Subject: Control unit for our laser ellipsometer

We build ellipsometers that measure thin films on wafers. The optics head is settled. We now need its bench-top control electronics module, which powers the head, reads its detector and passes 12-bit readings to a computer. We expect to sell 100 a year.

The head plugs in with a 24-way micro-ribbon connector and the computer with a 50-way one, both at 2.16 mm pitch. The head takes 10 V at 0.5 A for its motor, 24 V at 0.2 A for a solenoid, and ±15 V and 5 V for its electronics. The laser tube strikes at 8 kV and then runs at about 1,100 V. Its plug, 18 x 9 mm, is moulded on to the lead.

The operator turns the sample stage while watching the detector signal peak, and sets the gain by hand. Only people we authorise may start the laser, and it must be plain when it is live. Our technicians probe seven signals with 2 mm tip plugs. They also trim motor speed and detector offset with the case shut, but nobody should do so by accident. They change the mains fuse from outside, and should swap any circuit board or power supply within 30 minutes.

The shelf gives 480 mm of width, 480 mm of depth without cables and 160 mm of height. One person carries the unit, so 8 kg at most. The 115 V, 60 Hz outlet (NEMA 5-15) is 2 m away. The cord must hold a 156 N pull, and exposed metal must be within 0.1 Ω of the earth pin. The front must take 100 N without lasting damage, from a hand on the signal display or a tug on a connector. Rooms are at 15 to 35 °C. Nothing may blow air towards the wafers, and no outer surface may run more than 20 K above the room.

We aim at a works cost of $1,500, with $5,000 at most for tooling. The maker is a small sheet-metal and instrument shop. One fitter builds each unit, and nobody there can dress visible welds.

## Design

## What the shelf, the hand and the cord ask

Three loads size the case: 156 N outwards on the cord, 100 N inwards on the signal display, and 100 N outwards on a connector. The unit draws about 35 W. With no fan allowed, the walls must shed that heat. Top, sides and ends give 0.40 m², so at 7 W/m²K the mean rise is 35 / (0.40 x 7) = 12.5 K. On that mean, a plain aluminium case keeps within 20 K.

## Choosing the layout

| Choice | Options | Outcome |
|---|---|---|
| Case | moulded or cast shells | tools for a case this size cost far more than $5,000 |
| | folded box with welded corners | visible seams need dressing |
| | **extruded rails and posts, flat panels, sheet covers** | small open dies, screwed joints |
| Front panel | held at its ends only | bows at least 7 mm under 100 N |
| | **long edges backed by the rails** | under 1 mm |
| Supplies | behind the boards | lying flat they add at least 51 mm: 434 + 51 = 485 mm, over the 480 mm shelf |
| | **beside the boards** | 432 mm wide |
| Power | one custom multi-output unit | design and approval cost for 100 a year |
| | **four bought supplies and a transformer** | ready-made, swapped singly |
| Signal display | digits | hard to peak while turning a stage |
| | **needle meter** | the eye follows the movement |

## A frame that backs the panels

The case is 432 x 410 x 133 mm on feet that lift it 12 mm further. Four identical rails, 424 mm long, run between four posts. Both panels sit 13 mm inside the frame's edge, which shelters much of what stands on them.

Each rail has a stop behind the panel's long edge. If one rail takes the whole push on the meter, it bends 100 x 424³ / (48 x 69,000 x 3,000) = 0.8 mm, at about 38 MPa; 6063-T6 yields at about 170.

The stops cannot help against an outward pull. The rear panel then spans 410 mm between its corner screws. At the cord's hole 79 mm of its height is left, and the moment is 156 x 179.5 x 230.5 / 410 = 15,700 N·mm. A 3 mm plate sees 132 MPa. A 2 mm plate would see 298 MPa, beyond the yield of 6061-T6 (about 240 MPa). The rear panel is therefore 3 mm, and the front panel is cut from the same plate.

The front panel has no visible fixings. Four studs on its back lie in open forks in the front posts. It slides in sideways, before the second side goes on.

## Electronics on a hung tray

The tray hangs on four brackets, 11 mm above the bottom cover. The two flat cables from the front sockets lie in that gap, under earthed metal. The mains wires run high along the walls.

Supplies stand at both sides of the tray, with a raised frame for six boards between them. Two 5 V supplies in series make the motor's 10 V, so three of the four supplies are the same part. The ribbons from the connector board to the other five have 6, 8, 10, 12 and 20 ways, so a repair cannot swap them. Holes of 9 mm in the bottom cover reach the supplies' screws.

## Keeping 8 kV out of reach

The laser supply is a bought potted block. It sits outside on the rear panel, where its losses go straight to the room. Its output lead runs unbroken to the moulded plug, so no high voltage is bare in the case. The plug passes 19 mm holes. The lead enters behind the block, is gripped by a clamp inside, and leaves through a split bushing under a hood. The low-voltage input lead enters through a notch along the panel's lower edge.

## Earth through coated metal

Anodising and powder coat insulate, so ordinary contact between sheets proves nothing. Each of the six outer sheets gets a welded stud on bare metal, with a toothed washer, a tag and a wire. The copper path to the lid is about 2.6 m of cord and 0.8 m of wire: 3.4 x 21 = 71 mΩ. That leaves 29 mΩ for the joints.

## Pieces and how they are made

| Piece | Material | Process | What it asks of the shape |
|---|---|---|---|
| Rails, posts | 6063-T6 | extruded, sawn; posts milled | open screw port, shallow groove |
| Front and rear panels | 6061-T6, 3 mm | laser cut | flat |
| Sides, brackets | 5052-H32, 2 mm | laser, bend | inside radius of one thickness |
| Covers, tray, board frame | 5052-H32, 1.5 mm | laser; all but the bottom cover bent | holes clear of bends |
| Jack strip | 6061-T6 | milled from bar | tapped holes and wells |
| Lead clamp | PA12 | nylon powder printing | no closed hollow |
| Six boards | FR4 | etched, hand-fitted | ribbon headers in line |

Bought parts include the supplies, transformer, 3.5 inch meter, sockets, key switch, neon lamp, fuse holder, test jacks, trimmers and fasteners. The key comes out when off, and the lamp is on the switched live. The trimmers sit in wells that need a screwdriver.

## Building it with one fitter

1. Boards go on their frame, then frame and supplies on the tray.
2. Both panels are fitted out on the bench. Cord and laser leads are threaded before their bushings close.
3. Lower rails and one side join round the bottom cover. The front panel slides in, then the other side and the upper front rail follow.
4. The tray drops in from above, and the rear panel closes the back.
5. The mains wires are clipped along the walls and connected, earth first.
6. The top cover goes on with the upper rear rail. Two rail screws and four cover screws hold them.

## Check against the brief

- **Size:** met. 432.4 mm over the cover's screw heads, 434 mm from key to laser supply, 145 mm with feet, against 480, 480 and 160 mm.
- **Mass, 8 kg:** met on an estimate of 6.8 kg; weigh the first unit.
- **Outlet at 2 m:** met, with 2.44 m of cord outside.
- **Cord, 156 N:** the panel holds by calculation. The strain relief must be bought for 156 N; one rated at 150 N will not do. To be tested, also for wires pulled tight, as the panel bows by about 13 mm.
- **Front, 100 N:** panel and rails hold by calculation, though a tug on a socket bows the panel by up to about 4 mm, elastically (37 MPa at the meter's hole). The meter's window and the sockets are to be tested.
- **Earth, 0.1 Ω:** to be tested. Rails, posts, the jack strip and the cord's earth screw need bare seats, which aren't in the model yet: mask them before anodising.
- **20 K rise:** 12.5 K is a mean; hot spots are to be tested. The laser block's faces shed only 0.0127 x 7 x 20 = 1.8 W at the limit; ask its maker for its loss.
- **Rooms at 15 to 35 °C:** not shown. Work out the air inside and set it against the supplies' derating.
- **Laser, 8 kV and 1,100 V:** the lead is rated at 15 kV; the block's output must still be specified.
- **No blown air:** met, no fan.
- **Connectors, gain by hand, test points, outside fuse, shut-case trimming, restricted start, live signal:** met by 24- and 50-way sockets at 2.16 mm pitch, a gain knob, seven 2 mm jacks, a rear fuse cap, sunk trimmers, the key and the lamp.
- **Head supplies, 12-bit readings:** to be tested on the finished boards.
- **30-minute swap:** to be tested.
- **$1,500 and $5,000:** not costed; quotes for dies, parts and hours must come before release. One rail section used four times, bought supplies and the absence of moulds serve them.

Weak spots I accept:

- The front panel comes out only after a side is removed.
- The laser supply stands 10 mm behind the frame.
- The rear notch lets dust in.
- The gain and speed leads both have three-way plugs. Only the short speed lead stops a swap, and the gain lead still reaches the speed header. This one stays open: one lead needs a differently keyed plug.

design.py (build123d, millimetres) builds the pieces and their assembly, and ends with product, the parts list, where each made piece names the folder of its shop programs. Its other words: bodies: what moves as one, the first standing still; joins: how the copies of a body hold; joints: a tree, each at 0 in the pose drawn; stops: copies that meet at the end of a range; order: each copy with the way it comes from, and how far; show: about six seconds of the product at work; comes_out: pulls right out; yearly: how many are made in a year; spec: the ratings, loads, sizes and flows of such a product; turn: leaves its place by turning; harnesses: wires and cables with their ends, holds and runs, cut to length. Part 1 of 2:

FILE: design.py
"""Control module of a rotating-analyzer ellipsometer. Its rear panel faces -y."""
from build123d import *


# Frame
WIDTH, DEPTH, HEIGHT, OPENING = 432, 410, 133, 117
PANEL_T, THICK, THIN = 3, 2, 1.5  # sheet gauges
RECESS, PLAY, EDGE_R = 13, 0.3, 0.4  # panels behind the lips, play at a cut edge, corners of the profiles
EDGE_BREAK = 0.3  # chamfer that the covers' cut edges get where a hand meets them
LIP, STEP_FOOT, STEP_TOP, RAIL_D = 4, 9.5, 12, 19
LEDGE, GROOVE_W, GROOVE_D, RAMP = 5, 1.9, 3, 1  # groove for a cover's edge, with its lead-in
STOP_H, STOP_T = 1.8, 1.2  # backs a panel's long edge
PORT, PORT_D, PORT_SLIT, PORT_TAP = (14, 3), 2.5, 1.3, 10  # screw port and its countersunk screw
BLADE, POST_D, NOSE = 4, 20, 2
RIB_W, RIB_D, RIB_GAP = 2.5, 1.8, 0.4
SEAT_W, SEAT_T, TAIL_T, TAIL_END, TAIL_HOLE, TAIL_PITCH = 16, 5, 2.5, 35, 28, 70  # panel seat and side tail
SIDE_FLANGE, FLANGE_HOLE, COVER_PITCH = 18, 11, 280
FOOT_L, FOOT_W, FOOT_H, FOOT_SEAT, FOOT_PITCH = 34, 20, 13.5, 4, (308, 350)
RAIL_L, RAIL_H = WIDTH - 2 * BLADE, (HEIGHT - OPENING) / 2
SIDE_L, SIDE_H = DEPTH - 2 * POST_D - 2 * EDGE_R, OPENING + 2 * LEDGE
PANEL_W, PANEL_H, SEAT_H = RAIL_L - 2 * EDGE_R, OPENING - 2 * PLAY, OPENING - 2 * (STOP_H + PLAY)
COVER_L = DEPTH - 2 * (RAIL_D - GROOVE_D + EDGE_R)
SKIRT_L, SKIRT_W = SIDE_L - 2 * GROOVE_D, RAIL_L + 2 * (THIN + PLAY)  # the top cover laps over the sides
MID = FOOT_H + THIN + SIDE_H / 2
TOP = MID + SIDE_H / 2 + THIN

# Fasteners: a thread is (diameter, pitch), a nut (across flats, height, thread, toothed flange)
UNC4, UNC6, M3, M4 = (2.85, 0.635), (3.5, 0.794), (3, 0.5), (4, 0.7)
CLEAR4, CLEAR6, CLEAR3, SINK3, CLINCH_HOLE = 3.2, 3.8, 3.4, 6.8, 4.2
SLACK, CORNER_HOLE = 4, 4.3  # holes for M3 and 6-32 that take up the tolerance of bends and sawn lengths
SHORT, LONG = 9.5, 19
NUT4, NUT6, BOND_NUT = (6.35, 3, UNC4, 7.5), (7.9, 3.5, UNC6, 9.3), (7, 4.6, M4, 10)
FUSE_THREAD, CAP_THREAD, KEY_THREAD, LAMP_THREAD = (12.7, 1.058), (10, 1), (19, 1), (12, 1)
POT_THREAD, JACK_THREAD = (9, 0.75), (5, 0.5)
FUSE_NUT, KEY_NUT, LAMP_NUT, POT_NUT = (16, 2.5, FUSE_THREAD), (22, 3, KEY_THREAD), (14, 2, LAMP_THREAD), (11, 2, POT_THREAD)
WASHER_T, SPRING_T, TAG_L = 0.5, 0.8, 12
STUD_L, STUD_FLANGE, STUD_SEAT = 10, 5.5, 1  # weld stud to ISO 13918 PT
# Washers and tags are (outside, bore, thickness); a bond's lock washer and tag pass over the stud's flange
EARTH_LOCK, EARTH_TAG, BOND_LOCK, BOND_TAG, THICK_WASHER = (8, 4.3, 0.5), (7, 4.3, 0.5), (11, 6.4, 0.7), (11, 6.4, 0.8), (12, 4.3, 1.6)
REAR_STUD, FRONT_STUD, SIDE_STUD, COVER_STUD, LID_STUD = (68, 22), (-99, 5), (-55, 10), (120, -165), (-150, 125)  # each outer sheet is earthed

# Rear panel: places from its middle, seen from outside
CORNER_PITCH = (410, 86)
SPARE_HOLES = [(-33.5, 35), (38, 35), (97, 35), (38, -30), (97, -30)]
NOTCH_W, NOTCH_H = 357, 7
FUSE_AT, BUSH_AT, CORD_AT, EARTH_AT, BOX_AT = (-57.5, -1), (-25.5, 0), (-25.5, -29), (-94.5, 37), (160, 0)
TRAFO_AT, TRAFO_SPAN = (-153, 21), 70
MAINS_AT, MAINS_SPAN, CLAMP_AT, CLAMP_SPAN = (-71.5, -5), 58, (8, 3.5), 65.5
CORE, COIL, TRAFO_FOOT, TRAFO_LUGS = (57, 24, 48), (37, 46, 29), 1, (20, 38)
TAGS_W, TAGS_T, TAGS_PITCH, LUG = 8, 6, 14, (3, 0.6, 7)  # tag strip and solder lugs
TAB, LID_TAB = (4.8, 0.5, 7), (6.3, 0.8, 9)  # blades for push-on receptacles
CLAMP, CLAMP_DROP = (20, 90, 8), 6  # squeezes the laser supply's two leads on to the panel
CLAMP_GROOVE, GROOVE_DROP = (3.4, 2.7), 45  # the input lead's groove lies just above the notch
HOOD_D, HOOD_H = 26, 24  # keeps fingers out of the open bushing
DUCT_L, DUCT_W, DUCT_SLOT = 46, 16, 5  # the high-voltage lead bends in it from its groove to the bushing
BOX = (63.5, 89, 23)
BOX_PITCH, BOX_NECK, INSERT = (48, 72), 12, 5  # threaded inserts and the outlet's neck
COLLAR_D, COLLAR_H, CAP_D, CAP_H = 17.5, 8, 14, 12
FUSE_D, FUSE_L, FUSE_GRIP, FUSE_IN, HOLDER_L, HOLDER_FLATS, CAP_IN = 6.35, 31.8, 0.02, 22, 26, 11.5, 5  # 3AG cartridge
BUSH_D, BUSH_HOLE, BUSH_BORE = 22, 19, 14
RELIEF_D, RELIEF_H, RELIEF_HOLE, RELIEF_FLATS, RELIEF_IN, CORD_D = 15, 6.4, 12.7, 11.4, 9.6, 6.5
RELIEF_GRIP, RIDGE, RIDGE_PITCH = PANEL_T + 0.1, 0.6, 4  # ridges in the strain relief's bore
PLUG_AT, PLUG_L, PLUG_W, PLUG_R, PLUG_GRIP, NECK_D, NECK_DROP = (85, 72), 35, 22, 4.3, 22, 13, 5
DIMPLE_D, DIMPLE_H, DIMPLE_AT = 11, 0.4, 14
PRONG, PRONG_PITCH, PIN_D, PIN_L, PIN_DROP = (1.5, 6.35, 16), 12.7, 4.75, 20.6, 11.9  # NEMA 5-15P
LEAD_D = 3.2
HV_PLUG_AT, HV_PLUG = (-90, 140), (18, 30, 9)  # the laser lead's plug
CLIP_W, CLIP_T, CLIP_REACH, CLIP_HOLE = 10, 1.2, 11, 4.4
LOOM_BORE, LID_BORE = 7, 3  # clips for the mains loom's four wires and for the lid's earth lead
LOOM_PITCH, LOOM_UP = 110, 35  # the loom runs high along the walls, clear of the boards
REAR_CLIP_AT = (BOX_AT[0], LOOM_UP)  # on a weld stud

# Front panel: places from its middle, seen from outside
METER_AT, METER, GAIN_AT = (0, 11.5), (86, 80, 13.5), (69, 12)
BARREL_D, BARREL_L, METER_STUDS, METER_LUGS = 70, 25, 57, 24  # 3.5 inch meter
DIAL, WINDOW_H, DIAL_Z, PIVOT, NEEDLE, SWING, TICKS = (70, 68), 46, 6, (0, -20), 42, 90, 21
KNOB_D, KNOB_H, KNOB_LIFT, INLAY_D, INLAY_T, FLUTES = 12.5, 16, 3.5, 9, 0.5, 12
POT_D, POT_L, POT_LUGS, SHAFT_D, SHAFT_OUT, GRUB_Z, GAIN_TURN = 24, 10, 7, 6.35, 14, 5, 300
STRIP_AT, STRIP, STRIP_R, STRIP_SPAN = (127.5, -47), (134, 16, 6.35), 1.5, 121
JACK_PITCH, JACK_SHIFT, JACK_HEAD, LOW_HEAD, WELL_D, WELL_H = 11.1, 3.6, (7.5, 4.5), (5.6, 1.6), 6.2, 2.5
JACK_COLOURS = ["Brown", "Blue", "Green", "Black", "Yellow", "Orange", "Red"]
JACK_L, TRIMMER, JACK_SLOT = 12, (8, 6, 20), (101, 6.6)  # the slot keeps the trimmers from turning
KEY_AT, KEY_FLATS, LOCK_L, KEY_L, KEY_PLUG, KEY_TURN = (-69, -8), 16, 18, 30, 12, 90
FRONT_CLIP_AT, CLIP_WASHER = (-100, LOOM_UP), (12, 6.4, 1.6)  # holds the loom beside the key switch
LAMP_AT, LAMP_L, LENS_D, LUG_PAIR = (-69, 28), 24, 10, 7
SOCKETS, WAY_PITCH, SOCKET_H, SOCKET_IN = {24: (-150, 22), 50: (-150, -18)}, 2.16, 12, 12  # ribbon contacts
WAYS = {"Optics": 24, "Computer": 50}
SOCKET_BACK = 4.5  # the ribbon clamp is so much wider than the socket's mouth
PANEL_STUDS, PANEL_STUD_L, FORK_W = (402, 96), 16, 7  # studs on the panel's back stand in forks of the posts' seats

# Chassis: places from the middle of the case
TRAY_W, TRAY_L, TRAY_FLANGE, TRAY_Z = 380, 290, 12, 26
HANGER_W, HANGER_ARM, HANGER_UP, HANGER_HOLE, HANGER_PITCH = 20, 34, 22, 14, (366, 264)
FRAME_W, FRAME_L, FRAME_H, FRAME_FOOT, FRAME_PITCH = 228, 270, 14, 16, (247, 220)
SUPPLY, SUPPLY_STEP, SUPPLY_DECK, SUPPLY_HOLES, SUPPLY_PITCH = (51, 62.5, 28), 14, 15, 39, 7.62
SUPPLY_IN = 2  # a screw that enters further can touch live parts; 0.3 N m at most
ACCESS_D = 9  # holes in the bottom cover under the supplies' screws
SUPPLY_GRID, SUPPLY_POLES = (320, 110), (5, 5, 5, 6)  # 5 V twice for the motor, 5 V for the logic, +-15 V
PCB_T, PCB_L, PCB_INSET, PCB_HOLE, STANDOFF, PIN_PITCH = 1.6, 80, 4.5, 3.2, 10, 2.54
OFFSET_PITCH = 2  # the offset lead's plug is a JST PH, which can't be swapped with the other controls' plugs
LANES = {"Compensator": -71, "Motor": -40, "Logic": 0, "Converter": 35, "Encoder": 71}  # both headers of a ribbon stand in line
BOARDS = {  # middle, width, and the middle of each connector
    "Connector": ((0, -88), 207, {"Computer": (52, -8), "Optics": (-6, -8), "Power": (98, -12), "Drive": (-98, -18), "Jacks": (-75, -8),
                                  **{name: (x, 26) for name, x in LANES.items()}}),
    "Compensator": ((-71, 0), 66, {"AC": (-12, 32), "Laser": (12, 32)}),
    "Logic": ((0, 0), 66, {}),
    "Encoder": ((71, 0), 66, {}),
    "Motor": ((-62, 88), 84, {"Speed": (-20, 34)}),
    "Converter": ((45, 88), 118, {"Offset": (-12, 34), "Gain": (-42, 34), "Meter": (-27, 34)}),
}
BUS_Y = -32  # each board's ribbon header
DATA = [f"D{k}" for k in range(11, -1, -1)]
BUS = {  # the ribbon from each board to the connector board; no two have the same width
    "Compensator": "+24V +24V SOL SOL GND COMP",
    "Logic": "+5V GND START REF COUNT GND CONVERT BUSY READY GND",
    "Encoder": "+5V GND COUNT_IN COUNT REF_IN REF TACH_IN TACH RUN GND GND GND",
    "Motor": "+10V +10V GND MOTOR GND TACH RUN GND",
    "Converter": "GND GND +15V -15V DET GND CONVERT BUSY " + " ".join(DATA),
}
CONTACTS = {  # nets of the two panel sockets
    50: {**dict(enumerate(DATA, 3)), 19: "READY", 44: "START", 47: "COMP", 48: "RANGE", **dict.fromkeys((1, 18, 24, 26, 43, 49), "GND")},
    24: dict(enumerate("+24V SOL +10V MOTOR +15V -15V DET RANGE +5V COUNT_IN REF_IN TACH_IN +24V SOL +10V MOTOR".split() + ["GND"] * 8, 1)),
}
RIBBON_PITCH, RIBBON_CLAMP, RIBBON_SLOT = 1.27, (10, 12, 3.4), 1  # a clamp is so much wider than its ribbon, so long and high
PAD_T = 0.8  # its backing of foam tape takes up the nylon's growth on the aluminium
RIBBON_CROSS = {"Optics": (345, 23), "Computer": (320, 20)}  # y and z at which each ribbon crosses under the tray, clear of the screws' tips
RIBBON_CLAMP_Y, CROSS_CLAMP_X, JACK_LANE = (255, 85), 30, -100  # ribbon clamps and jack loom on the bottom cover
MOUNT, MOUNT_BRIDGE, MOUNT_SLOT = (12.7, 12.7, 1), (5, 8, 3.2), (3.5, 1.3)  # self-adhesive base for a 2.5 cable tie

# Free length and run of the mains cord, under the case and over the cover, and of the laser's two leads
CORD_L, BLACK_L = 2440, 157
CORD_RUN = [(-27, -8, 46), (-33, -16, 30), (-42, -10, 11), (-46, 10, 4), (-30, 60, 4), (70, 170, 4), (205, 272, 4), (238, 286, 10), (240, 292, 70),
            (222, 297, 138), (195, 304, 162), (145, 312, 178), (90, 295, 172), (30, 262, 156), (-15, 255, 155), (-45, 290, 164), (-70, 335, 166),
            (-110, 352, 166), (-145, 325, 156), (-150, 260, 147), (-135, 180, 147), (-112, 95, 147), (-88, 42, 147), (-55, 30, 162), (-22, 50, 172),
            (10, 100, 162), (45, 165, 150), (90, 192, 147), (135, 185, 147), (165, 200, 147), (165, 255, 147), (125, 300, 147), (60, 310, 147),
            (-10, 295, 147), (-85, 265, 147), (-135, 210, 147), (-150, 130, 147), (-130, 70, 147), (-70, 45, 147), (-15, 62, 147), (25, 72, 150)]
GREY_RUN = [(15, 17.5, 78.5), (-7, 33, 78.5), (-27, 22, 80), (-25, 0, 86), (-2, -24, 68), (-9, -48, 73),
            (-33, -49, 80), (-50, -42, 61), (-54, -29, 38), (-55, -6, 10), (-90, 110, 4.5)]
BLACK_RUN = [(143, -4, 19), (126, -3, 13), (107, -3, 18), (85, -1, 22), (65, 5, 24), (49, 12, 23), (39, 18, 26), (29, 19, 33)]

REAR = Location((0, RECESS, MID), (90, 0, 0))
FRONT = Location((0, DEPTH - RECESS, MID), (90, 180, 0))
CENTRE = Pos(0, DEPTH / 2, MID)
BOTTOM = Pos(0, DEPTH / 2, FOOT_H)
TRAY = Pos(0, DEPTH / 2, TRAY_Z)
DECK = TRAY * Pos(0, 0, THIN + FRAME_H)
FLIP = Rot(0, 180, 0)
UP, DOWN = (Align.CENTER, Align.CENTER, Align.MIN), (Align.CENTER, Align.CENTER, Align.MAX)
CUT = Mode.SUBTRACT


def spread(dx, dy, at=(0, 0)):
    """The corners of a rectangle about a point; two points where one side is 0."""
    return sorted({(at[0] + i * dx / 2, at[1] + j * dy / 2) for i in (-1, 1) for j in (-1, 1)})


def row(count, pitch):
    return [(k - (count - 1) / 2) * pitch for k in range(count)]


def pcb_holes(wide):
    count = 2 if wide < 150 else 4
    return [(x, y) for x in row(count, (wide - 2 * PCB_INSET) / (count - 1)) for y in row(2, PCB_L - 2 * PCB_INSET)]


def socket_width(ways):
    return WAY_PITCH * (ways / 2 - 1) + 9


def socket_span(ways):
    return socket_width(ways) + 14  # micro-ribbon standard: screws 46.8 and 74.9 apart


def socket_nets(ways):
    """A ribbon's cores go to the socket's two rows in turn; - is a spare."""
    return " ".join(CONTACTS[ways].get(k + side, "-") for k in range(1, ways // 2 + 1) for side in (0, ways // 2))


JACK_X = [JACK_SHIFT + x for x in row(len(JACK_COLOURS), JACK_PITCH)]
TRIM_X = [JACK_X[0] - JACK_PITCH, JACK_X[-1] + JACK_PITCH]
TRAFO_SCREWS = spread(TRAFO_SPAN, 0, TRAFO_AT)
TAGS_SCREWS = spread(0, MAINS_SPAN, MAINS_AT) + spread(0, CLAMP_SPAN, CLAMP_AT)
BOX_SCREWS = spread(*BOX_PITCH, BOX_AT)
STRIP_SCREWS = spread(STRIP_SPAN, 0, STRIP_AT)
METER_NUTS = spread(METER_STUDS, METER_STUDS, METER_AT)
SOCKET_SCREWS = [p for ways, at in SOCKETS.items() for p in spread(socket_span(ways), 0, at)]
RAIL_SCREWS = spread(DEPTH - 2 * PORT[0], OPENING + 2 * PORT[1])
SIDE_SCREWS = spread(DEPTH - 2 * TAIL_HOLE, TAIL_PITCH)
HANGER_SCREWS = spread(HANGER_PITCH[1], 0, (0, TRAY_Z - THICK + HANGER_HOLE - MID))
HANGER_REACH = (RAIL_L - HANGER_PITCH[0]) / 2 - THICK
COVER_SCREWS = spread(RAIL_L - 2 * FLANGE_HOLE, COVER_PITCH)
SKIRT_SCREWS = spread(COVER_PITCH, 0, (0, SIDE_H / 2 - FLANGE_HOLE))
LOOM_SCREWS = [(x, LOOM_UP) for x in row(3, LOOM_PITCH)]
FORK_ROOT = (RAIL_L - PANEL_STUDS[0] - FORK_W) / 2
SUPPLIES = spread(*SUPPLY_GRID)
SUPPLY_SCREWS = [p for at in SUPPLIES for p in spread(0, SUPPLY_HOLES, at)]
PCB_SCREWS = [(at[0] + x, at[1] + y) for at, wide, _ in BOARDS.values() for x, y in pcb_holes(wide)]


def channel(wide, high, t):
    return [(-(wide - t) / 2, high), (-(wide - t) / 2, t / 2), ((wide - t) / 2, t / 2), ((wide - t) / 2, high)]


# Middle lines (y, z) of the bent pieces, whose inside radius is one thickness
SIDE_LINE = channel(SIDE_H, SIDE_FLANGE, THICK)
COVER_LINE = channel(SKIRT_W, SIDE_FLANGE, THIN)
TRAY_LINE = channel(TRAY_L, TRAY_FLANGE, THIN)
HANGER_LINE = [(THICK / 2, HANGER_UP), (THICK / 2, THICK / 2), (HANGER_ARM, THICK / 2)]
FRAME_LINE = [(-FRAME_W / 2 - FRAME_FOOT, THIN / 2 - FRAME_H), *channel(FRAME_W, THIN / 2 - FRAME_H, THIN),
              (FRAME_W / 2 + FRAME_FOOT, THIN / 2 - FRAME_H)]


# Features that several pieces share
def rod(d, z0, z1, mode=Mode.ADD):
    with Locations((0, 0, z0)):
        Cylinder(d / 2, z1 - z0, align=UP, mode=mode)


def holes(d, places):
    with Locations(*places):
        Hole(d / 2)


def lugs(places, z, align=UP, size=LUG):
    with Locations(*[(*p, z) for p in places]):
        Box(*size, align=align)


def fold(line, t, length):
    with BuildSketch(Plane.YZ) as section:
        with BuildLine():
            FilletPolyline(*line, radius=1.5 * t)
        trace(line_width=t)
    extrude(section.sketch, length / 2, both=True)


# Made pieces
def rail_section():
    seat, floor = RECESS + PANEL_T, RAIL_D - GROOVE_D
    with BuildSketch() as section:
        Polygon((0, 0), (seat, 0), (seat, -STOP_H), (seat + STOP_T, -STOP_H), (RAIL_D, 0), (RAIL_D, LEDGE - RAMP), (RAIL_D - RAMP, LEDGE),
                (floor, LEDGE), (floor, LEDGE + GROOVE_W), (RAIL_D, LEDGE + GROOVE_W),
                (RAIL_D, RAIL_H), (STEP_TOP, RAIL_H), (STEP_FOOT, LIP), (0, LIP), align=None)
        fillet(section.vertices(), EDGE_R)
        with Locations(PORT):
            Circle(PORT_D / 2, mode=CUT)
            Rectangle(PORT_SLIT, PORT[1], align=(Align.CENTER, Align.MAX), mode=CUT)
    return section.sketch


def make_cross_rail():
    with BuildPart() as rail:
        extrude(Plane.YZ * rail_section(), RAIL_L / 2, both=True)
        with Locations(*[Location((x, *PORT), (0, 90, 0)) for x in row(2, RAIL_L - PORT_TAP)]):
            Cylinder(M3[0] / 2, PORT_TAP, mode=CUT)
    return rail.part


def post_section(rib=True):
    seat, tail = RECESS + PANEL_T, -THICK - TAIL_T
    with BuildSketch() as section:
        Polygon((0, 0), (BLADE, 0), (BLADE, POST_D), (-THICK, POST_D), (-THICK, TAIL_END), (tail, TAIL_END), (tail, seat + SEAT_T),
                (-SEAT_W, seat + SEAT_T), (-SEAT_W, seat), (0, seat), align=None)
        if rib:
            with Locations((0, RECESS - RIB_GAP)):
                Rectangle(RIB_W, RIB_D, align=Align.MAX)
        fillet(section.vertices(), EDGE_R)
    return section.sketch


def make_post(rib):
    with BuildPart() as post:
        extrude(post_section(rib), HEIGHT / 2, both=True)
        with BuildSketch(Plane.YZ):  # only the blade runs past the rails
            with Locations(*spread(0, PANEL_H + HEIGHT)):
                Rectangle(3 * TAIL_END, HEIGHT)
            with Locations(*spread(0, SEAT_H + HEIGHT, (RECESS, 0))):
                Rectangle(TAIL_END, HEIGHT, align=(Align.MIN, Align.CENTER))
        extrude(amount=-SEAT_W, mode=CUT)
        with BuildSketch(Plane.YZ):  # clipped corners
            Polygon((0, OPENING / 2 + LIP), (NOSE, HEIGHT / 2), (0, HEIGHT / 2), align=None)
            mirror(about=Plane.XZ)
        extrude(amount=BLADE, both=True, mode=CUT)
        with Locations(Plane.YZ.offset(BLADE)):
            holes(CLEAR6, spread(0, TAIL_PITCH, (TAIL_HOLE, 0)))
            with Locations(*spread(0, OPENING + 2 * PORT[1], (PORT[0], 0))):
                CounterSinkHole(CLEAR3 / 2, SINK3 / 2, counter_sink_angle=90)
    return post.part


def make_front_post():
    with BuildPart() as post:
        add(make_post(rib=True))
        with Locations(*[(-FORK_ROOT, RECESS, z) for z in row(2, PANEL_STUDS[1])]):
            Box(SEAT_W, POST_D, FORK_W, align=(Align.MAX, Align.MIN, Align.CENTER), mode=CUT)
    return post.part


def make_rear_post():
    with BuildPart() as post:
        add(make_post(rib=False))
        with Locations(Plane.XZ):
            holes(UNC6[0], spread(0, CORNER_PITCH[1], ((CORNER_PITCH[0] - RAIL_L) / 2, 0)))
    return post.part


def make_side_member():
    with BuildPart() as side:
        fold(SIDE_LINE, THICK, SIDE_L)
        holes(CLEAR6, SIDE_SCREWS + LOOM_SCREWS)
        holes(CLEAR3, HANGER_SCREWS)
        holes(CLINCH_HOLE, SKIRT_SCREWS)
        with BuildSketch(Plane.XZ.offset(SIDE_H / 2)):
            with Locations(*spread(COVER_PITCH, 0, (0, FLANGE_HOLE))):
                Circle(CLINCH_HOLE / 2)
        extrude(amount=-THICK, mode=CUT)
    return side.part


def make_top_cover():
    with BuildPart() as cover:
        fold(COVER_LINE, THIN, SKIRT_L)
        Box(COVER_L, SKIRT_W - 4 * THIN, THIN, align=UP)  # its ends lie in the rails' grooves
        with Locations(Plane.XZ):
            holes(SLACK, spread(COVER_PITCH, 0, (0, THIN + FLANGE_HOLE)))
    return cover.part


def make_bottom_cover():
    with BuildPart() as cover:
        Box(PANEL_W, COVER_L, THIN, align=UP)
        holes(SLACK, COVER_SCREWS)
        holes(CLINCH_HOLE, spread(*FOOT_PITCH))
        holes(ACCESS_D, SUPPLY_SCREWS)
    return cover.part


def flatted(d, flats):
    with BuildSketch() as shape:
        Circle(d / 2)
        Rectangle(d, flats, mode=Mode.INTERSECT)
    return shape.sketch


def make_rear_panel():
    with BuildPart() as panel:
        with BuildSketch():
            Rectangle(PANEL_W, PANEL_H)
            with Locations((0, -OPENING / 2)):
                Rectangle(NOTCH_W, 2 * NOTCH_H, mode=CUT)
            with Locations(CORD_AT):
                add(flatted(RELIEF_HOLE, RELIEF_FLATS), mode=CUT)
            with Locations(FUSE_AT):
                add(flatted(FUSE_THREAD[0] + PLAY, HOLDER_FLATS + PLAY), mode=CUT)
        extrude(amount=-PANEL_T)
        holes(CORNER_HOLE, spread(*CORNER_PITCH))
        holes(CLEAR6, SPARE_HOLES + TRAFO_SCREWS + TAGS_SCREWS + [EARTH_AT])
        holes(BUSH_HOLE, [BUSH_AT])
        holes(CLEAR3, BOX_SCREWS)
        holes(BUSH_HOLE, [BOX_AT])  # passes the laser plug
    return panel.part


def make_front_panel():
    with BuildPart() as panel:
        with BuildSketch():
            Rectangle(PANEL_W, PANEL_H)
            with Locations(KEY_AT):
                add(flatted(KEY_THREAD[0] + PLAY, KEY_FLATS + PLAY), mode=CUT)
            with Locations((STRIP_AT[0] + JACK_SHIFT, STRIP_AT[1])):
                RectangleRounded(*JACK_SLOT, 1, mode=CUT)
            for ways, at in SOCKETS.items():
                with Locations(at):
                    RectangleRounded(socket_width(ways) + SOCKET_BACK + 2 * PLAY, SOCKET_H + 1, 1, mode=CUT)
        extrude(amount=-PANEL_T)
        holes(BARREL_D + 2 * PLAY, [METER_AT])
        holes(POT_THREAD[0] + PLAY, [GAIN_AT])
        holes(LAMP_THREAD[0] + PLAY, [LAMP_AT])
        holes(CLEAR4, METER_NUTS + SOCKET_SCREWS)
        holes(CLEAR6, STRIP_SCREWS)
    return panel.part


def make_jack_strip():
    with BuildPart() as strip:
        with BuildSketch():
            RectangleRounded(*STRIP[:2], STRIP_R)
        extrude(amount=-STRIP[2])
        holes(CLEAR6, spread(STRIP_SPAN, 0))
        holes(JACK_THREAD[0], [(x, 0) for x in JACK_X])
        with Locations(*[(x, 0) for x in TRIM_X]):
            CounterBoreHole(JACK_THREAD[0] / 2, WELL_D / 2, WELL_H)
    return strip.part


def make_lead_clamp():
    hood, beside = (CLAMP_AT[0] - BUSH_AT[0], BUSH_AT[1] - CLAMP_AT[1]), (Align.MAX, Align.CENTER, Align.MIN)
    with BuildPart() as clamp:
        with BuildSketch(Pos(0, -CLAMP_DROP)):
            RectangleRounded(*CLAMP[:2], 3)
        extrude(amount=CLAMP[2])
        with Locations(hood):
            rod(HOOD_D, 0, HOOD_H)
            Box(DUCT_L + CLAMP[0], DUCT_W, HOOD_H, align=beside)
            rod(HOOD_D - 2 * THICK, 0, HOOD_H - THICK, CUT)
            Box(DUCT_L, DUCT_SLOT, HOOD_H - 2 * THICK, align=beside, mode=CUT)
            Box(DUCT_L + CLAMP[0], *CLAMP_GROOVE, align=beside, mode=CUT)
        with Locations((0, -GROOVE_DROP)):
            Box(CLAMP[0], *CLAMP_GROOVE, align=UP, mode=CUT)
        holes(CORNER_HOLE, spread(0, CLAMP_SPAN))
    return clamp.part


def make_hanger():
    with BuildPart() as hanger:
        fold(HANGER_LINE, THICK, HANGER_W)
        holes(CLINCH_HOLE, [Pos(0, HANGER_REACH), Location((0, 0, HANGER_HOLE), (90, 0, 0))])
    return hanger.part


def make_chassis_tray():
    with BuildPart() as tray:
        fold(TRAY_LINE, THIN, TRAY_W)
        holes(SLACK, spread(*HANGER_PITCH))
        holes(CLEAR3, SUPPLY_SCREWS)
        holes(CLINCH_HOLE, spread(*FRAME_PITCH))
    return tray.part


def make_chassis_frame():
    with BuildPart() as frame:
        fold(FRAME_LINE, THIN, FRAME_L)
        with Locations(Rot(0, 0, -90)):
            holes(CLINCH_HOLE, PCB_SCREWS)
            holes(SLACK, spread(*FRAME_PITCH))
    return frame.part


def make_board(name):
    wide = BOARDS[name][1]
    with BuildPart() as board:
        Box(wide, PCB_L, PCB_T, align=UP)
        holes(PCB_HOLE, pcb_holes(wide))
    return board.part


# Standard parts
def make_slotted_screw(thread, length):
    d = thread[0]
    with BuildPart() as screw:
        rod(2 * d, 0, 0.6 * d)
        fillet(screw.edges().sort_by(Axis.Z)[-1], 0.4 * d)
        with Locations((0, 0, 0.3 * d)):
            Box(0.3 * d, 2 * d, d, align=UP, mode=CUT)
        rod(d, -length, 0)
    return screw.part


def make_pan_screw(length):  # ISO 7045 M3
    with BuildPart() as screw:
        rod(5.6, 0, 2.4)
        fillet(screw.edges().sort_by(Axis.Z)[-1], 1.3)
        with Locations((0, 0, 2.4)), PolarLocations(0, 2, angular_range=180):
            Box(3, 0.7, 2.4, mode=CUT)
        rod(M3[0], -length, 0)
    return screw.part


def make_rail_screw():  # ISO 10642 M3x12
    with BuildPart() as screw:
        Cone(1.5, 3.36, 1.86, align=DOWN)
        rod(M3[0], -12, 0)
        with BuildSketch():
            RegularPolygon(1, 6, major_radius=False)
        extrude(amount=-1.3, mode=CUT)
    return screw.part


def make_set_screw():  # ISO 4026 M3x3
    with BuildPart() as screw:
        rod(M3[0], -3, 0)
        with BuildSketch():
            RegularPolygon(0.75, 6, major_radius=False)
        extrude(amount=-1.5, mode=CUT)
    return screw.part


def make_nut(flats, high, thread, flange=0):
    with BuildPart() as nut:
        with BuildSketch():
            RegularPolygon(flats / 2, 6, major_radius=False)
        extrude(amount=high)
        if flange:
            rod(flange, 0, SPRING_T)
        Hole(thread[0] / 2)
    return nut.part


def make_clinch_nut():
    with BuildPart() as nut:
        rod(6.3, 0, 1.5)
        rod(CLINCH_HOLE, -0.9, 0)
        Hole(M3[0] / 2)
    return nut.part


def make_ring(outside, bore, high):
    with BuildPart() as ring:
        rod(outside, 0, high)
        Hole(bore / 2)
    return ring.part


def make_weld_stud(length):
    with BuildPart() as stud:
        rod(STUD_FLANGE, 0, STUD_SEAT)
        rod(M4[0], 0, length)
    return stud.part


def make_earth_tag(outside, bore, high, tails=(-TAG_L,), lug=LUG):
    with BuildPart() as tag:
        with BuildSketch():
            for y in tails:
                SlotCenterPoint((0, y / 2), (0, 0), outside)
        extrude(amount=high)
        Hole(bore / 2)
        lugs([(0, y) for y in tails], 0, size=lug)
    return tag.part


def make_clip(bore):
    with BuildPart() as clip:
        with BuildSketch(Plane.XZ):
            Polygon((-CLIP_W / 2, 0), (CLIP_REACH, 0), (CLIP_REACH, 2 * CLIP_T), (-CLIP_W / 2, 2 * CLIP_T), align=None)
            with Locations((CLIP_REACH, CLIP_T + bore / 2)):
                Circle(CLIP_T + bore / 2)
                Circle(bore / 2, mode=CUT)
        extrude(amount=CLIP_W / 2, both=True)
        Hole(CLIP_HOLE / 2)
    return clip.part


def make_tie_mount():
    with BuildPart() as mount:
        Box(*MOUNT, align=UP)
        Box(*MOUNT_BRIDGE, align=UP)
        with Locations((0, 0, MOUNT[2])):
            Box(MOUNT[0], *MOUNT_SLOT, align=UP, mode=CUT)
    return mount.part


def make_ribbon_clamp(ways):  # drawn shut, without the hinge and catch of its bar
    with BuildPart() as clamp:
        Box(ways * RIBBON_PITCH + RIBBON_CLAMP[0], *RIBBON_CLAMP[1:])
        Box(ways * RIBBON_PITCH + 1, RIBBON_CLAMP[1], RIBBON_SLOT, mode=CUT)
    return clamp.part


def make_clamp_pad(ways):
    with BuildPart() as pad:
        with Locations((0, 0, -RIBBON_CLAMP[2] / 2)):
            Box(ways * RIBBON_PITCH + RIBBON_CLAMP[0], RIBBON_CLAMP[1], PAD_T, align=DOWN)
    return pad.part


def make_foot():
    with BuildPart() as foot:
        with BuildSketch():
            RectangleRounded(FOOT_L, FOOT_W, 3)
        extrude(amount=FOOT_H)
        with Locations((0, 0, FOOT_H)):
            CounterBoreHole(CLEAR3 / 2, 4, FOOT_H - FOOT_SEAT)
    return foot.part


# Bought units; on a panel, z = 0 is the face that they sit on
def make_fuse_holder():
    with BuildPart() as holder:
        rod(COLLAR_D, 0, COLLAR_H)
        extrude(flatted(FUSE_THREAD[0], HOLDER_FLATS), -HOLDER_L)
        lugs(spread(0, LUG_PAIR), -HOLDER_L, DOWN)
        rod(FUSE_D + PLAY, -FUSE_IN, COLLAR_H, CUT)
        rod(CAP_THREAD[0], COLLAR_H - CAP_IN - 1, COLLAR_H, CUT)
    return holder.part


def make_fuse_cap():
    with BuildPart() as cap:
        rod(CAP_D, 0, CAP_H)
        fillet(cap.edges().sort_by(Axis.Z)[-1], 1.5)
        with PolarLocations(CAP_D / 2, 4):  # finger ribs
            rod(2.4, 0, CAP_H - 1)
        rod(COLLAR_D - 0.5, 0, 2.5)
        rod(CAP_THREAD[0], 0, CAP_IN, CUT)
        add(make_cap_sleeve(), mode=CUT)
        rod(3, CAP_H - 2, CAP_H, CUT)
    return cap.part


def make_cap_sleeve():
    with BuildPart() as sleeve:
        rod(CAP_THREAD[0], -CAP_IN, CAP_IN)
        with BuildSketch(Plane.XY.offset(CAP_IN)):  # hexagon, moulded into the cap
            RegularPolygon(CAP_D / 2 - 1, 6)
        extrude(amount=THIN)
        rod(FUSE_D - FUSE_GRIP, -CAP_IN, FUSE_L - FUSE_IN - COLLAR_H, CUT)  # grips the cartridge's ferrule
    return sleeve.part


def make_fuse():
    with BuildPart() as fuse:
        rod(FUSE_D, 0, FUSE_L)
    return fuse.part


def barbed_shank(hole, grip):
    rod(hole - 0.2, -grip, 0)
    with Locations((0, 0, -grip)):  # snaps behind the panel
        Cone(hole / 2 - 0.9, hole / 2 + 0.5, RELIEF_IN - grip, align=DOWN)


def make_lead_bushing():
    with BuildPart() as bushing:
        barbed_shank(BUSH_HOLE, PANEL_T + PLAY)
        rod(BUSH_D, 0, THICK)
        fillet(bushing.edges().sort_by(Axis.Z)[-1], 1)
        Hole(BUSH_BORE / 2)
        Box(PLAY, BUSH_D, BUSH_D, align=(Align.CENTER, Align.MIN, Align.CENTER), mode=CUT)  # opens to take the lead
    return bushing.part


def make_strain_relief():
    with BuildPart() as relief:
        barbed_shank(RELIEF_HOLE, RELIEF_GRIP)
        Box(RELIEF_D, RELIEF_FLATS - 0.2, RELIEF_IN, align=DOWN, mode=Mode.INTERSECT)
        extrude(flatted(RELIEF_D, RELIEF_FLATS + 2.4), RELIEF_H)
        fillet(relief.faces().sort_by(Axis.Z)[-1].edges(), 0.8)
        Hole(CORD_D / 2)
        with Locations(*[(0, side * CORD_D / 2, z) for side, z in zip((-1, 1, -1), row(3, RIDGE_PITCH))]):  # ridges bite into the cord's jacket
            Cylinder(RIDGE, CORD_D, rotation=(0, 90, 0))
        Box(RELIEF_D, PLAY, RELIEF_IN, align=DOWN, mode=CUT)  # two halves, hinged at the head
        Box(RELIEF_D, PLAY, RELIEF_H, align=(Align.MAX, Align.CENTER, Align.MIN), mode=CUT)
    return relief.part


def make_laser_supply():
    with BuildPart() as box:
        Box(*BOX, align=UP)
        fillet(box.edges().filter_by_position(Axis.Z, 1, BOX[2]), 1.5)
        with Locations(*spread(*BOX_PITCH)):
            rod(M3[0], 0, INSERT, CUT)
        rod(BOX_NECK, -BOX_NECK, 0)
    return box.part


def make_transformer():
    with BuildPart() as transformer:
        Box(TRAFO_SPAN + 12, CORE[1], TRAFO_FOOT, align=UP)
        holes(CLEAR6, spread(TRAFO_SPAN, 0))
        Box(*CORE, align=UP)
        with Locations((0, 0, CORE[2] / 2)):
            Box(*COIL)
        lugs(spread(*TRAFO_LUGS), (CORE[2] + COIL[2]) / 2)
    return transformer.part


def make_tag_strip():
    with BuildPart() as strip:
        Box(TAGS_W, MAINS_SPAN + TAGS_W, TAGS_T, align=UP)
        holes(CLEAR6, spread(0, MAINS_SPAN))
        lugs([(0, y) for y in row(3, TAGS_PITCH)], TAGS_T)
    return strip.part


def make_mains_plug():
    with BuildPart() as plug:
        with BuildSketch():
            Polygon((0, -PIN_DROP), (PLUG_W / 2 - PLUG_R, 0), (PLUG_R - PLUG_W / 2, 0), align=None)
            offset(amount=PLUG_R)
        extrude(amount=PLUG_L)
        flanks = plug.faces().filter_by(GeomType.PLANE).filter_by(lambda face: face.normal_at().Y < -0.1)
        with Locations(*[Plane((face.center().X, face.center().Y, DIMPLE_AT), z_dir=face.normal_at()) for face in flanks]):  # thumb grips
            rod(DIMPLE_D, -DIMPLE_H, DIMPLE_H, CUT)
        with BuildSketch(Plane.XZ.offset(NECK_DROP)):  # the grip narrows to the neck
            Polygon((PLUG_W, PLUG_GRIP - 7), (PLUG_W, PLUG_L), (0, PLUG_L), align=None)
        revolve(axis=Axis((0, -NECK_DROP, 0), (0, 0, 1)), mode=CUT)
        with Locations((0, -NECK_DROP)):
            rod(NECK_D, PLUG_GRIP, PLUG_L)
            rod(NECK_D + 4, PLUG_L - 3, PLUG_L)  # finger collar
    return plug.part


def make_plug_contacts():
    with BuildPart() as contacts:
        with Locations(*spread(PRONG_PITCH, 0)):
            Box(*PRONG, align=DOWN)
        holes(3.2, [Location((0, 0, -11.7), (0, 90, 0))])
        with Locations((0, -PIN_DROP)):
            rod(PIN_D, -PIN_L, 0)
        fillet(contacts.edges().sort_by(Axis.Z)[0], 2)
    return contacts.part


def make_laser_plug():
    with BuildPart() as plug:
        with BuildSketch():
            SlotOverall(HV_PLUG[0], HV_PLUG[2])
        extrude(amount=-HV_PLUG[1])
        with Locations(*spread(HV_PLUG[0] - HV_PLUG[2], 0)):  # shrouded contacts
            rod(5, -HV_PLUG[1], -HV_PLUG[1] / 3, CUT)
    return plug.part


def make_meter_case():
    with BuildPart() as case:
        with BuildSketch():
            RectangleRounded(*METER[:2], 3)
        extrude(amount=METER[2])
        fillet(case.edges().group_by(Axis.Z)[-1], 1)
        with Locations((0, 0, DIAL_Z)):
            Box(*DIAL, METER[2] - THIN - DIAL_Z, align=UP, mode=CUT)
        add(make_meter_window(), mode=CUT)
        rod(BARREL_D, -BARREL_L, 0)
        with Locations(*spread(METER_STUDS, METER_STUDS)):
            rod(UNC4[0], -SHORT, 0)
        with Locations(PIVOT):
            rod(2.1, 0, DIAL_Z, CUT)
        lugs(spread(METER_LUGS, 0), -BARREL_L, DOWN)
    return case.part


def make_meter_dial():
    with BuildPart() as dial:
        Box(*DIAL, 1, align=UP)
        holes(3, [PIVOT])
        with Locations((*PIVOT, 1)):
            for count, long in ((TICKS, 4), (TICKS // 5 + 1, 8)):
                with PolarLocations(NEEDLE, count, 90 - SWING / 2, SWING, endpoint=True):
                    Box(long, 0.5, 0.6, mode=CUT)
    return dial.part


def make_meter_window():
    with BuildPart() as window:
        with Locations((0, (DIAL[1] - WINDOW_H) / 2, METER[2])):
            Box(DIAL[0], WINDOW_H, THIN, align=DOWN)
    return window.part


def make_meter_needle():
    with BuildPart() as needle:
        rod(2, 0, DIAL_Z + 2)
        with BuildSketch(Plane.XY.offset(DIAL_Z + 2)):
            Circle(3)
            Rectangle(0.8, NEEDLE, align=(Align.CENTER, Align.MIN))
        extrude(amount=0.5)
    return needle.part


def make_gain_pot():
    seat = -PANEL_T - WASHER_T
    with BuildPart() as pot:
        rod(POT_D, seat - POT_L, seat)
        rod(POT_THREAD[0], seat, KNOB_LIFT - 0.5)
        rod(SHAFT_D + 0.1, -POT_L, KNOB_LIFT, CUT)
        lugs([(x, -POT_LUGS) for x in row(3, POT_LUGS)], seat - POT_L, DOWN)
    return pot.part


def make_gain_shaft():
    with BuildPart() as shaft:
        rod(SHAFT_D, -POT_L, SHAFT_OUT)
    return shaft.part


def make_gain_knob():
    with BuildPart() as knob:
        rod(KNOB_D, 0, KNOB_H)
        chamfer(knob.edges().sort_by(Axis.Z)[-1], 0.4)
        with PolarLocations(KNOB_D / 2, FLUTES, 180 / FLUTES):
            rod(1.1, 2.5, KNOB_H, CUT)
        rod(INLAY_D, KNOB_H - INLAY_T, KNOB_H, CUT)
        rod(SHAFT_D + 0.05, 0, SHAFT_OUT - KNOB_LIFT + 0.5, CUT)
        with Locations(Location((0, 0, GRUB_Z), (-90, 0, 0))):
            rod(M3[0], 0, KNOB_D, CUT)
    return knob.part


def make_knob_inlay():
    with BuildPart() as inlay:
        rod(INLAY_D, -INLAY_T, 0)
        Box(0.5, INLAY_D, 2 * INLAY_T, align=(Align.CENTER, Align.MAX, Align.CENTER), mode=CUT)  # pointer
    return inlay.part


def make_test_jack(head, high):
    with BuildPart() as jack:
        rod(head, 0, high)
        fillet(jack.edges().sort_by(Axis.Z)[-1], 0.4)
        rod(JACK_THREAD[0], -JACK_L, 0)
        chamfer(jack.edges().sort_by(Axis.Z)[0], 0.3)
        with Locations((0, 0, high)):
            CounterSinkHole(1.5, head / 2 - 1.1)
    return jack.part


def make_jack_contact():
    with BuildPart() as contact:
        rod(3, -JACK_L - LUG[2], LOW_HEAD[1] - PLAY)
        rod(2, -JACK_L, LOW_HEAD[1], CUT)  # takes a 2 mm tip plug
    return contact.part


def make_trimmer():
    with BuildPart() as trimmer:
        Box(*TRIMMER, align=DOWN)
        rod(JACK_THREAD[0], 0, STRIP[2] - WELL_H)
        rod(3.3, 0, STRIP[2], CUT)
        with GridLocations(PIN_PITCH, 0, 3, 1):
            rod(0.8, -TRIMMER[2] - LUG[2], -TRIMMER[2])
    return trimmer.part


def make_trimmer_spindle():
    high = STRIP[2] - WELL_H / 2
    with BuildPart() as spindle:
        rod(3.2, 0, high)
        with Locations((0, 0, high)):
            Box(WELL_D, 0.6, 1.6, mode=CUT)
    return spindle.part


def make_key_switch():
    with BuildPart() as switch:
        rod(KEY_NUT[0], 0, 3)
        chamfer(switch.edges().sort_by(Axis.Z)[-1], 1.5)
        extrude(flatted(KEY_THREAD[0], KEY_FLATS), -LOCK_L)
        rod(KEY_PLUG + 0.1, -KEY_L / 2, 3, CUT)
    return switch.part


def make_key_contacts():
    with BuildPart() as contacts:
        rod(KEY_FLATS, -KEY_L, -LOCK_L)
        lugs(spread(0, LUG_PAIR), -KEY_L, DOWN, TAB)
    return contacts.part


def make_key():
    with BuildPart() as key:
        rod(KEY_PLUG, -KEY_L / 2, 3)
        with BuildSketch(Plane.YZ):
            Rectangle(8, 20)
            with Locations((0, 18)):
                RectangleRounded(22, 18, 7)
            with Locations((0, 22)):
                Circle(2, mode=CUT)
        extrude(amount=1, both=True)
    return key.part


def make_lamp():
    with BuildPart() as lamp:
        rod(LAMP_NUT[0], 0, THICK)
        rod(LAMP_THREAD[0], -LAMP_L, 0)
        lugs(spread(0, LUG_PAIR), -LAMP_L, DOWN, TAB)
    return lamp.part


def make_lamp_lens():
    with BuildPart() as lens:
        rod(LENS_D, THICK, THICK + LENS_D / 2)
        fillet(lens.edges().sort_by(Axis.Z)[-1], LENS_D / 3)
    return lens.part


def socket_outline(ways):
    with BuildSketch() as outline:
        Trapezoid(socket_width(ways), SOCKET_H, 75, rotation=180)
        fillet(outline.vertices(), 2.5)
    return outline.sketch


def make_socket_shell(ways):
    with BuildPart() as shell:
        with BuildSketch():
            RectangleRounded(socket_span(ways) + 10, SOCKET_H + 4, 2)
        extrude(amount=1)
        with BuildSketch():
            offset(socket_outline(ways), 0.6)
        extrude(amount=7)
        extrude(Pos(0, 0, 1) * socket_outline(ways), 6, mode=CUT)
        with BuildSketch():  # the flange grips a neck of the insert
            offset(socket_outline(ways), -1)
        extrude(amount=1, mode=CUT)
        holes(CLEAR4, spread(socket_span(ways), 0))
        with BuildSketch(*[Plane.YZ.offset(x) for x in row(2, socket_span(ways) + 8)]):  # wire latches
            with Locations((0, 10)):
                RectangleRounded(10, 20, 3)
                RectangleRounded(8, 18, 2, mode=CUT)
        extrude(amount=0.5, both=True)
    return shell.part


def make_socket_insert(ways):
    with BuildPart() as insert:
        with BuildSketch():
            RectangleRounded(socket_width(ways) + SOCKET_BACK, SOCKET_H, 1)
        extrude(amount=-SOCKET_IN)
        extrude(socket_outline(ways), 7)
        add(make_socket_shell(ways), mode=CUT)
        Box(socket_width(ways) - 6, 4, 7, align=UP, mode=CUT)
        with GridLocations(WAY_PITCH, 0, ways // 2, 1):  # a pair of contacts lies in each groove
            Box(1.2, 6, 7, align=UP, mode=CUT)
    return insert.part


def make_supply(poles):  # without the clear flap over its terminals
    wide, long, high = SUPPLY
    with BuildPart() as supply:
        Box(*SUPPLY, align=UP)
        with Locations((0, (SUPPLY_STEP - long) / 2, SUPPLY_DECK)):
            Box(wide, SUPPLY_STEP, high, align=UP, mode=CUT)
            with GridLocations(SUPPLY_PITCH, 0, poles, 1):  # live, neutral, earth, then the outputs from minus to plus
                rod(5, 0, THICK)
            with GridLocations(SUPPLY_PITCH, 0, poles + 1, 1):
                Box(1, SUPPLY_STEP, 6, align=UP)
        with Locations((0, SUPPLY_STEP / 2)), GridLocations(9, 9, 4, 4):  # vents
            rod(5, high - 1, high, CUT)
        with Locations(*spread(0, SUPPLY_HOLES)):
            rod(M3[0], 0, SUPPLY_IN + 1, CUT)
    return supply.part


# Places
def on(base, at, z=0, turn=0):
    return base * Location((*at, z), (0, 0, turn))


def behind(panel, at, deep=0):
    """On the inner face of a panel, or further in, with z pointing into the case."""
    return on(panel, at, -PANEL_T - deep) * FLIP

RAILS = [CENTRE * Rot(*turn) * Pos(0, -DEPTH / 2, OPENING / 2) for turn in ((0, 180, 0), (180, 0, 0), (0, 0, 180), (0, 0, 0))]
POSTS = [CENTRE * Rot(*turn) * Pos(RAIL_L / 2, -DEPTH / 2) for turn in ((0, 180, 0), (0, 0, 0), (0, 0, 180), (180, 0, 0))]
SIDES = [CENTRE * Rot(0, 0, turn) * Location((0, RAIL_L / 2, 0), (90, 0, 0)) for turn in (90, -90)]
HANGERS = [side * Location((x, y - HANGER_HOLE, THICK), (90, 180, 0)) for side in SIDES for x, y in HANGER_SCREWS]
STRIP_FACE = on(FRONT, STRIP_AT, STRIP[2])
JACKS = [on(STRIP_FACE, (x, 0)) for x in JACK_X]
TRIMMERS = [on(STRIP_FACE, (x, 0), -STRIP[2]) for x in TRIM_X]
METER_SEAT, GAIN_SEAT, KEY_SEAT, LAMP_SEAT = [on(FRONT, at) for at in (METER_AT, GAIN_AT, KEY_AT, LAMP_AT)]
FUSE_SEAT, LID = on(REAR, FUSE_AT), Pos(0, DEPTH / 2, TOP)
CLAMP_SEAT = behind(REAR, CLAMP_AT)
CLIP_STUDS = [behind(FRONT, FRONT_CLIP_AT), behind(REAR, REAR_CLIP_AT)]
FRONT_CLIP, BOX_CLIP = [on(place, (0, 0), CLIP_WASHER[2], 90) for place in CLIP_STUDS]
REAR_CLIPS = [behind(REAR, TAGS_SCREWS[k], deep) * Rot(0, 0, 90) for k, deep in ((1, TAGS_T), (3, CLAMP[2]))]
SIDE_CLIPS = [on(place, p, THICK, 90) for place in SIDES for p in LOOM_SCREWS]
LOOM_CLIPS, LID_CLIP = [*REAR_CLIPS, BOX_CLIP, *SIDE_CLIPS[:2], *SIDE_CLIPS[3:], FRONT_CLIP], SIDE_CLIPS[2]
SUPPLY_SEATS = [on(TRAY, p, THIN, 180 if p[0] > 0 else 0) for p in SUPPLIES]  # mains terminals toward the walls
STUDS = {"Rear panel-1": behind(REAR, REAR_STUD) * Rot(0, 0, 90), "Front panel-1": behind(FRONT, FRONT_STUD),
         "Side member-1": on(SIDES[0], SIDE_STUD, THICK, 90), "Side member-2": on(SIDES[1], SIDE_STUD, THICK, 90),
         "Bottom cover-1": on(BOTTOM, COVER_STUD, THIN, 90), "Top cover-1": on(LID, LID_STUD, -THIN) * FLIP}
BOND_TAGS, EARTH_SEAT = [place * Pos(0, 0, BOND_LOCK[2]) for place in STUDS.values()], behind(REAR, EARTH_AT, EARTH_LOCK[2])
MOUNTS = {  # the sheet that each tie mount sticks to, and its place; the bundle runs along its y
    **{f"{name} {k}": ("Chassis frame-1", Pos(side * FRAME_PITCH[0] / 2, y, TRAY_Z + 2 * THIN))
       for name, side, places in (("left", -1, (135, 180, 215)), ("right", 1, (165, 270))) for k, y in enumerate(places, 1)},
    **{name: ("Bottom cover-1", Location((x, y, FOOT_H + THIN), (0, 0, turn)))
       for name, x, y, turn in (("input", -60, 38, 90), *[(f"jacks {k}", JACK_LANE, y, 0) for k, y in enumerate((305, 200, 95), 1)])},
    **{name: ("Front panel-1", behind(FRONT, at) * Rot(0, 0, 90)) for name, at in (("offset", (35, -36)), ("speed", (130, -20)))},
    "output": ("Rear panel-1", behind(REAR, (80, BUSH_AT[1])) * Rot(0, 0, 90)),
}
RIBBON_Z = FOOT_H + THIN + PAD_T + RIBBON_CLAMP[2] / 2
RIBBON_CLAMPS = {name: [Pos(BOARDS["Connector"][2][name][0], y, RIBBON_Z) for y in RIBBON_CLAMP_Y] for name in WAYS}
RIBBON_CLAMPS["Optics"].insert(0, Location((CROSS_CLAMP_X, RIBBON_CROSS["Optics"][0], RIBBON_Z), (0, 0, -90)))
PCB = {name: on(DECK, at, STANDOFF) for name, (at, _, _) in BOARDS.items()}
PLUG = Location((*PLUG_AT, TOP + PLUG_R), (-90, -90, 0))
LASER_PLUG = Location((*HV_PLUG_AT, HV_PLUG[2] / 2), (90, 0, 0))

if __name__ == "__main__":
    rail, side, hanger, foot = make_cross_rail(), make_side_member(), make_hanger(), make_foot()
    rear_post, front_post, supply = make_rear_post(), make_front_post(), make_supply(SUPPLY_POLES[0])
    short, long, small = make_slotted_screw(UNC6, SHORT), make_slotted_screw(UNC6, LONG), make_slotted_screw(UNC4, SHORT)
    pan4, pan, pan8, sunk, clinch = make_pan_screw(4), make_pan_screw(6), make_pan_screw(8), make_rail_screw(), make_clinch_nut()
    nut4, nut6, bond_nut, clip = make_nut(*NUT4), make_nut(*NUT6), make_nut(*BOND_NUT), make_clip(LOOM_BORE)
    stud, panel_stud, lock = make_weld_stud(STUD_L), make_weld_stud(PANEL_STUD_L), make_ring(*BOND_LOCK)
    tag, mount = make_earth_tag(*BOND_TAG, (-TAG_L, TAG_L)), make_tie_mount()
    narrow, narrow_pad, wide, wide_pad = [make(ways) for ways in WAYS.values() for make in (make_ribbon_clamp, make_clamp_pad)]
    standoff, washer, spring = make_ring(CLINCH_HOLE, M3[0], STANDOFF), make_ring(*THICK_WASHER), make_ring(6.2, 3.1, SPRING_T)
    jack, contact, trimmer, spindle = make_test_jack(*JACK_HEAD), make_jack_contact(), make_trimmer(), make_trimmer_spindle()
    assembly = Compound(children=[
        *[place * rail for place in RAILS],  # Cross rail
        *[place * rear_post for place in POSTS[:2]],  # Rear post
        *[place * front_post for place in POSTS[2:]],  # Front post
        *[on(place, p, -BLADE) * FLIP * sunk for place in SIDES for p in RAIL_SCREWS],  # Rail screw
        *[place * side for place in SIDES],  # Side member
        *[on(place, p) * FLIP * short for place in SIDES for p in SIDE_SCREWS],  # Side screw
        *[on(place, p, THICK + TAIL_T, 30) * nut6 for place in SIDES for p in SIDE_SCREWS],  # Side nut
        *[place * clip for place in LOOM_CLIPS],  # Cable clip
        LID_CLIP * make_clip(LID_BORE),  # Lid lead clip-1
        *[place * mount for _, place in MOUNTS.values()],  # Tie mount
        *[place * narrow for place in RIBBON_CLAMPS["Optics"]],  # Optics ribbon clamp
        *[place * wide for place in RIBBON_CLAMPS["Computer"]],  # Computer ribbon clamp
        *[place * narrow_pad for place in RIBBON_CLAMPS["Optics"]],  # Optics clamp pad
        *[place * wide_pad for place in RIBBON_CLAMPS["Computer"]],  # Computer clamp pad
        *[place * Pos(0, 0, -THICK) * FLIP * short for place in SIDE_CLIPS],  # Clip screw
        *[place * Pos(0, 0, 2 * CLIP_T) * nut6 for place in SIDE_CLIPS],  # Clip nut
        LID * FLIP * Rot(0, 0, 90) * make_top_cover(),  # Top cover-1
        *[on(place, p, THICK) * clinch for place in SIDES for p in SKIRT_SCREWS],  # Skirt nut
        *[on(place, p, -THIN - PLAY) * FLIP * pan for place in SIDES for p in SKIRT_SCREWS],  # Skirt screw
        BOTTOM * make_bottom_cover(),  # Bottom cover-1
        *[on(BOTTOM, p, THIN + THICK) * clinch for p in COVER_SCREWS],  # Cover nut
        *[on(BOTTOM, p) * FLIP * pan for p in COVER_SCREWS],  # Cover screw
        *[on(BOTTOM, p) * FLIP * foot for p in spread(*FOOT_PITCH)],  # Foot
        *[on(BOTTOM, p, THIN) * clinch for p in spread(*FOOT_PITCH)],  # Foot nut
        *[on(BOTTOM, p, -FOOT_SEAT) * FLIP * pan8 for p in spread(*FOOT_PITCH)],  # Foot screw

        *[place * hanger for place in HANGERS],  # Hanger
        *[on(place, p, 2 * THICK) * clinch for place in SIDES for p in HANGER_SCREWS],  # Hanger nut
        *[on(place, p) * FLIP * pan for place in SIDES for p in HANGER_SCREWS],  # Hanger screw
        TRAY * make_chassis_tray(),  # Chassis tray-1
        *[on(place, (0, HANGER_REACH)) * FLIP * clinch for place in HANGERS],  # Tray nut
        *[on(TRAY, p, THIN) * pan for p in spread(*HANGER_PITCH)],  # Tray screw
        DECK * Rot(0, 0, 90) * make_chassis_frame(),  # Chassis frame-1
        *[on(TRAY, p) * FLIP * clinch for p in spread(*FRAME_PITCH)],  # Frame nut
        *[on(TRAY, p, 2 * THIN) * pan for p in spread(*FRAME_PITCH)],  # Frame screw
        *[place * supply for place in SUPPLY_SEATS[:3]],  # Power supply
        SUPPLY_SEATS[3] * make_supply(SUPPLY_POLES[3]),  # Dual power supply-1
        *[on(TRAY, p) * FLIP * spring for p in SUPPLY_SCREWS],  # Supply washer
        *[on(TRAY, p, -SPRING_T) * FLIP * pan4 for p in SUPPLY_SCREWS],  # Supply screw
        *[on(DECK, p) * standoff for p in PCB_SCREWS],  # Standoff
        PCB["Connector"] * make_board("Connector"),  # Connector board-1
        PCB["Compensator"] * make_board("Compensator"),  # Compensator board-1
        PCB["Logic"] * make_board("Logic"),  # Logic board-1
        PCB["Encoder"] * make_board("Encoder"),  # Encoder board-1
        PCB["Motor"] * make_board("Motor"),  # Motor board-1
        PCB["Converter"] * make_board("Converter"),  # Converter board-1
        *[on(DECK, p, STANDOFF + PCB_T) * pan for p in PCB_SCREWS],  # Board screw

        REAR * make_rear_panel(),  # Rear panel-1
        *[on(REAR, p) * short for p in spread(*CORNER_PITCH)],  # Corner screw
        behind(REAR, TRAFO_AT) * make_transformer(),  # Transformer-1
        behind(REAR, MAINS_AT) * make_tag_strip(),  # Mains terminal strip-1
        CLAMP_SEAT * make_lead_clamp(),  # Lead clamp-1
        *[on(REAR, p) * short for p in TRAFO_SCREWS],  # Transformer screw
        *[on(REAR, p) * long for p in TAGS_SCREWS],  # Rear screw
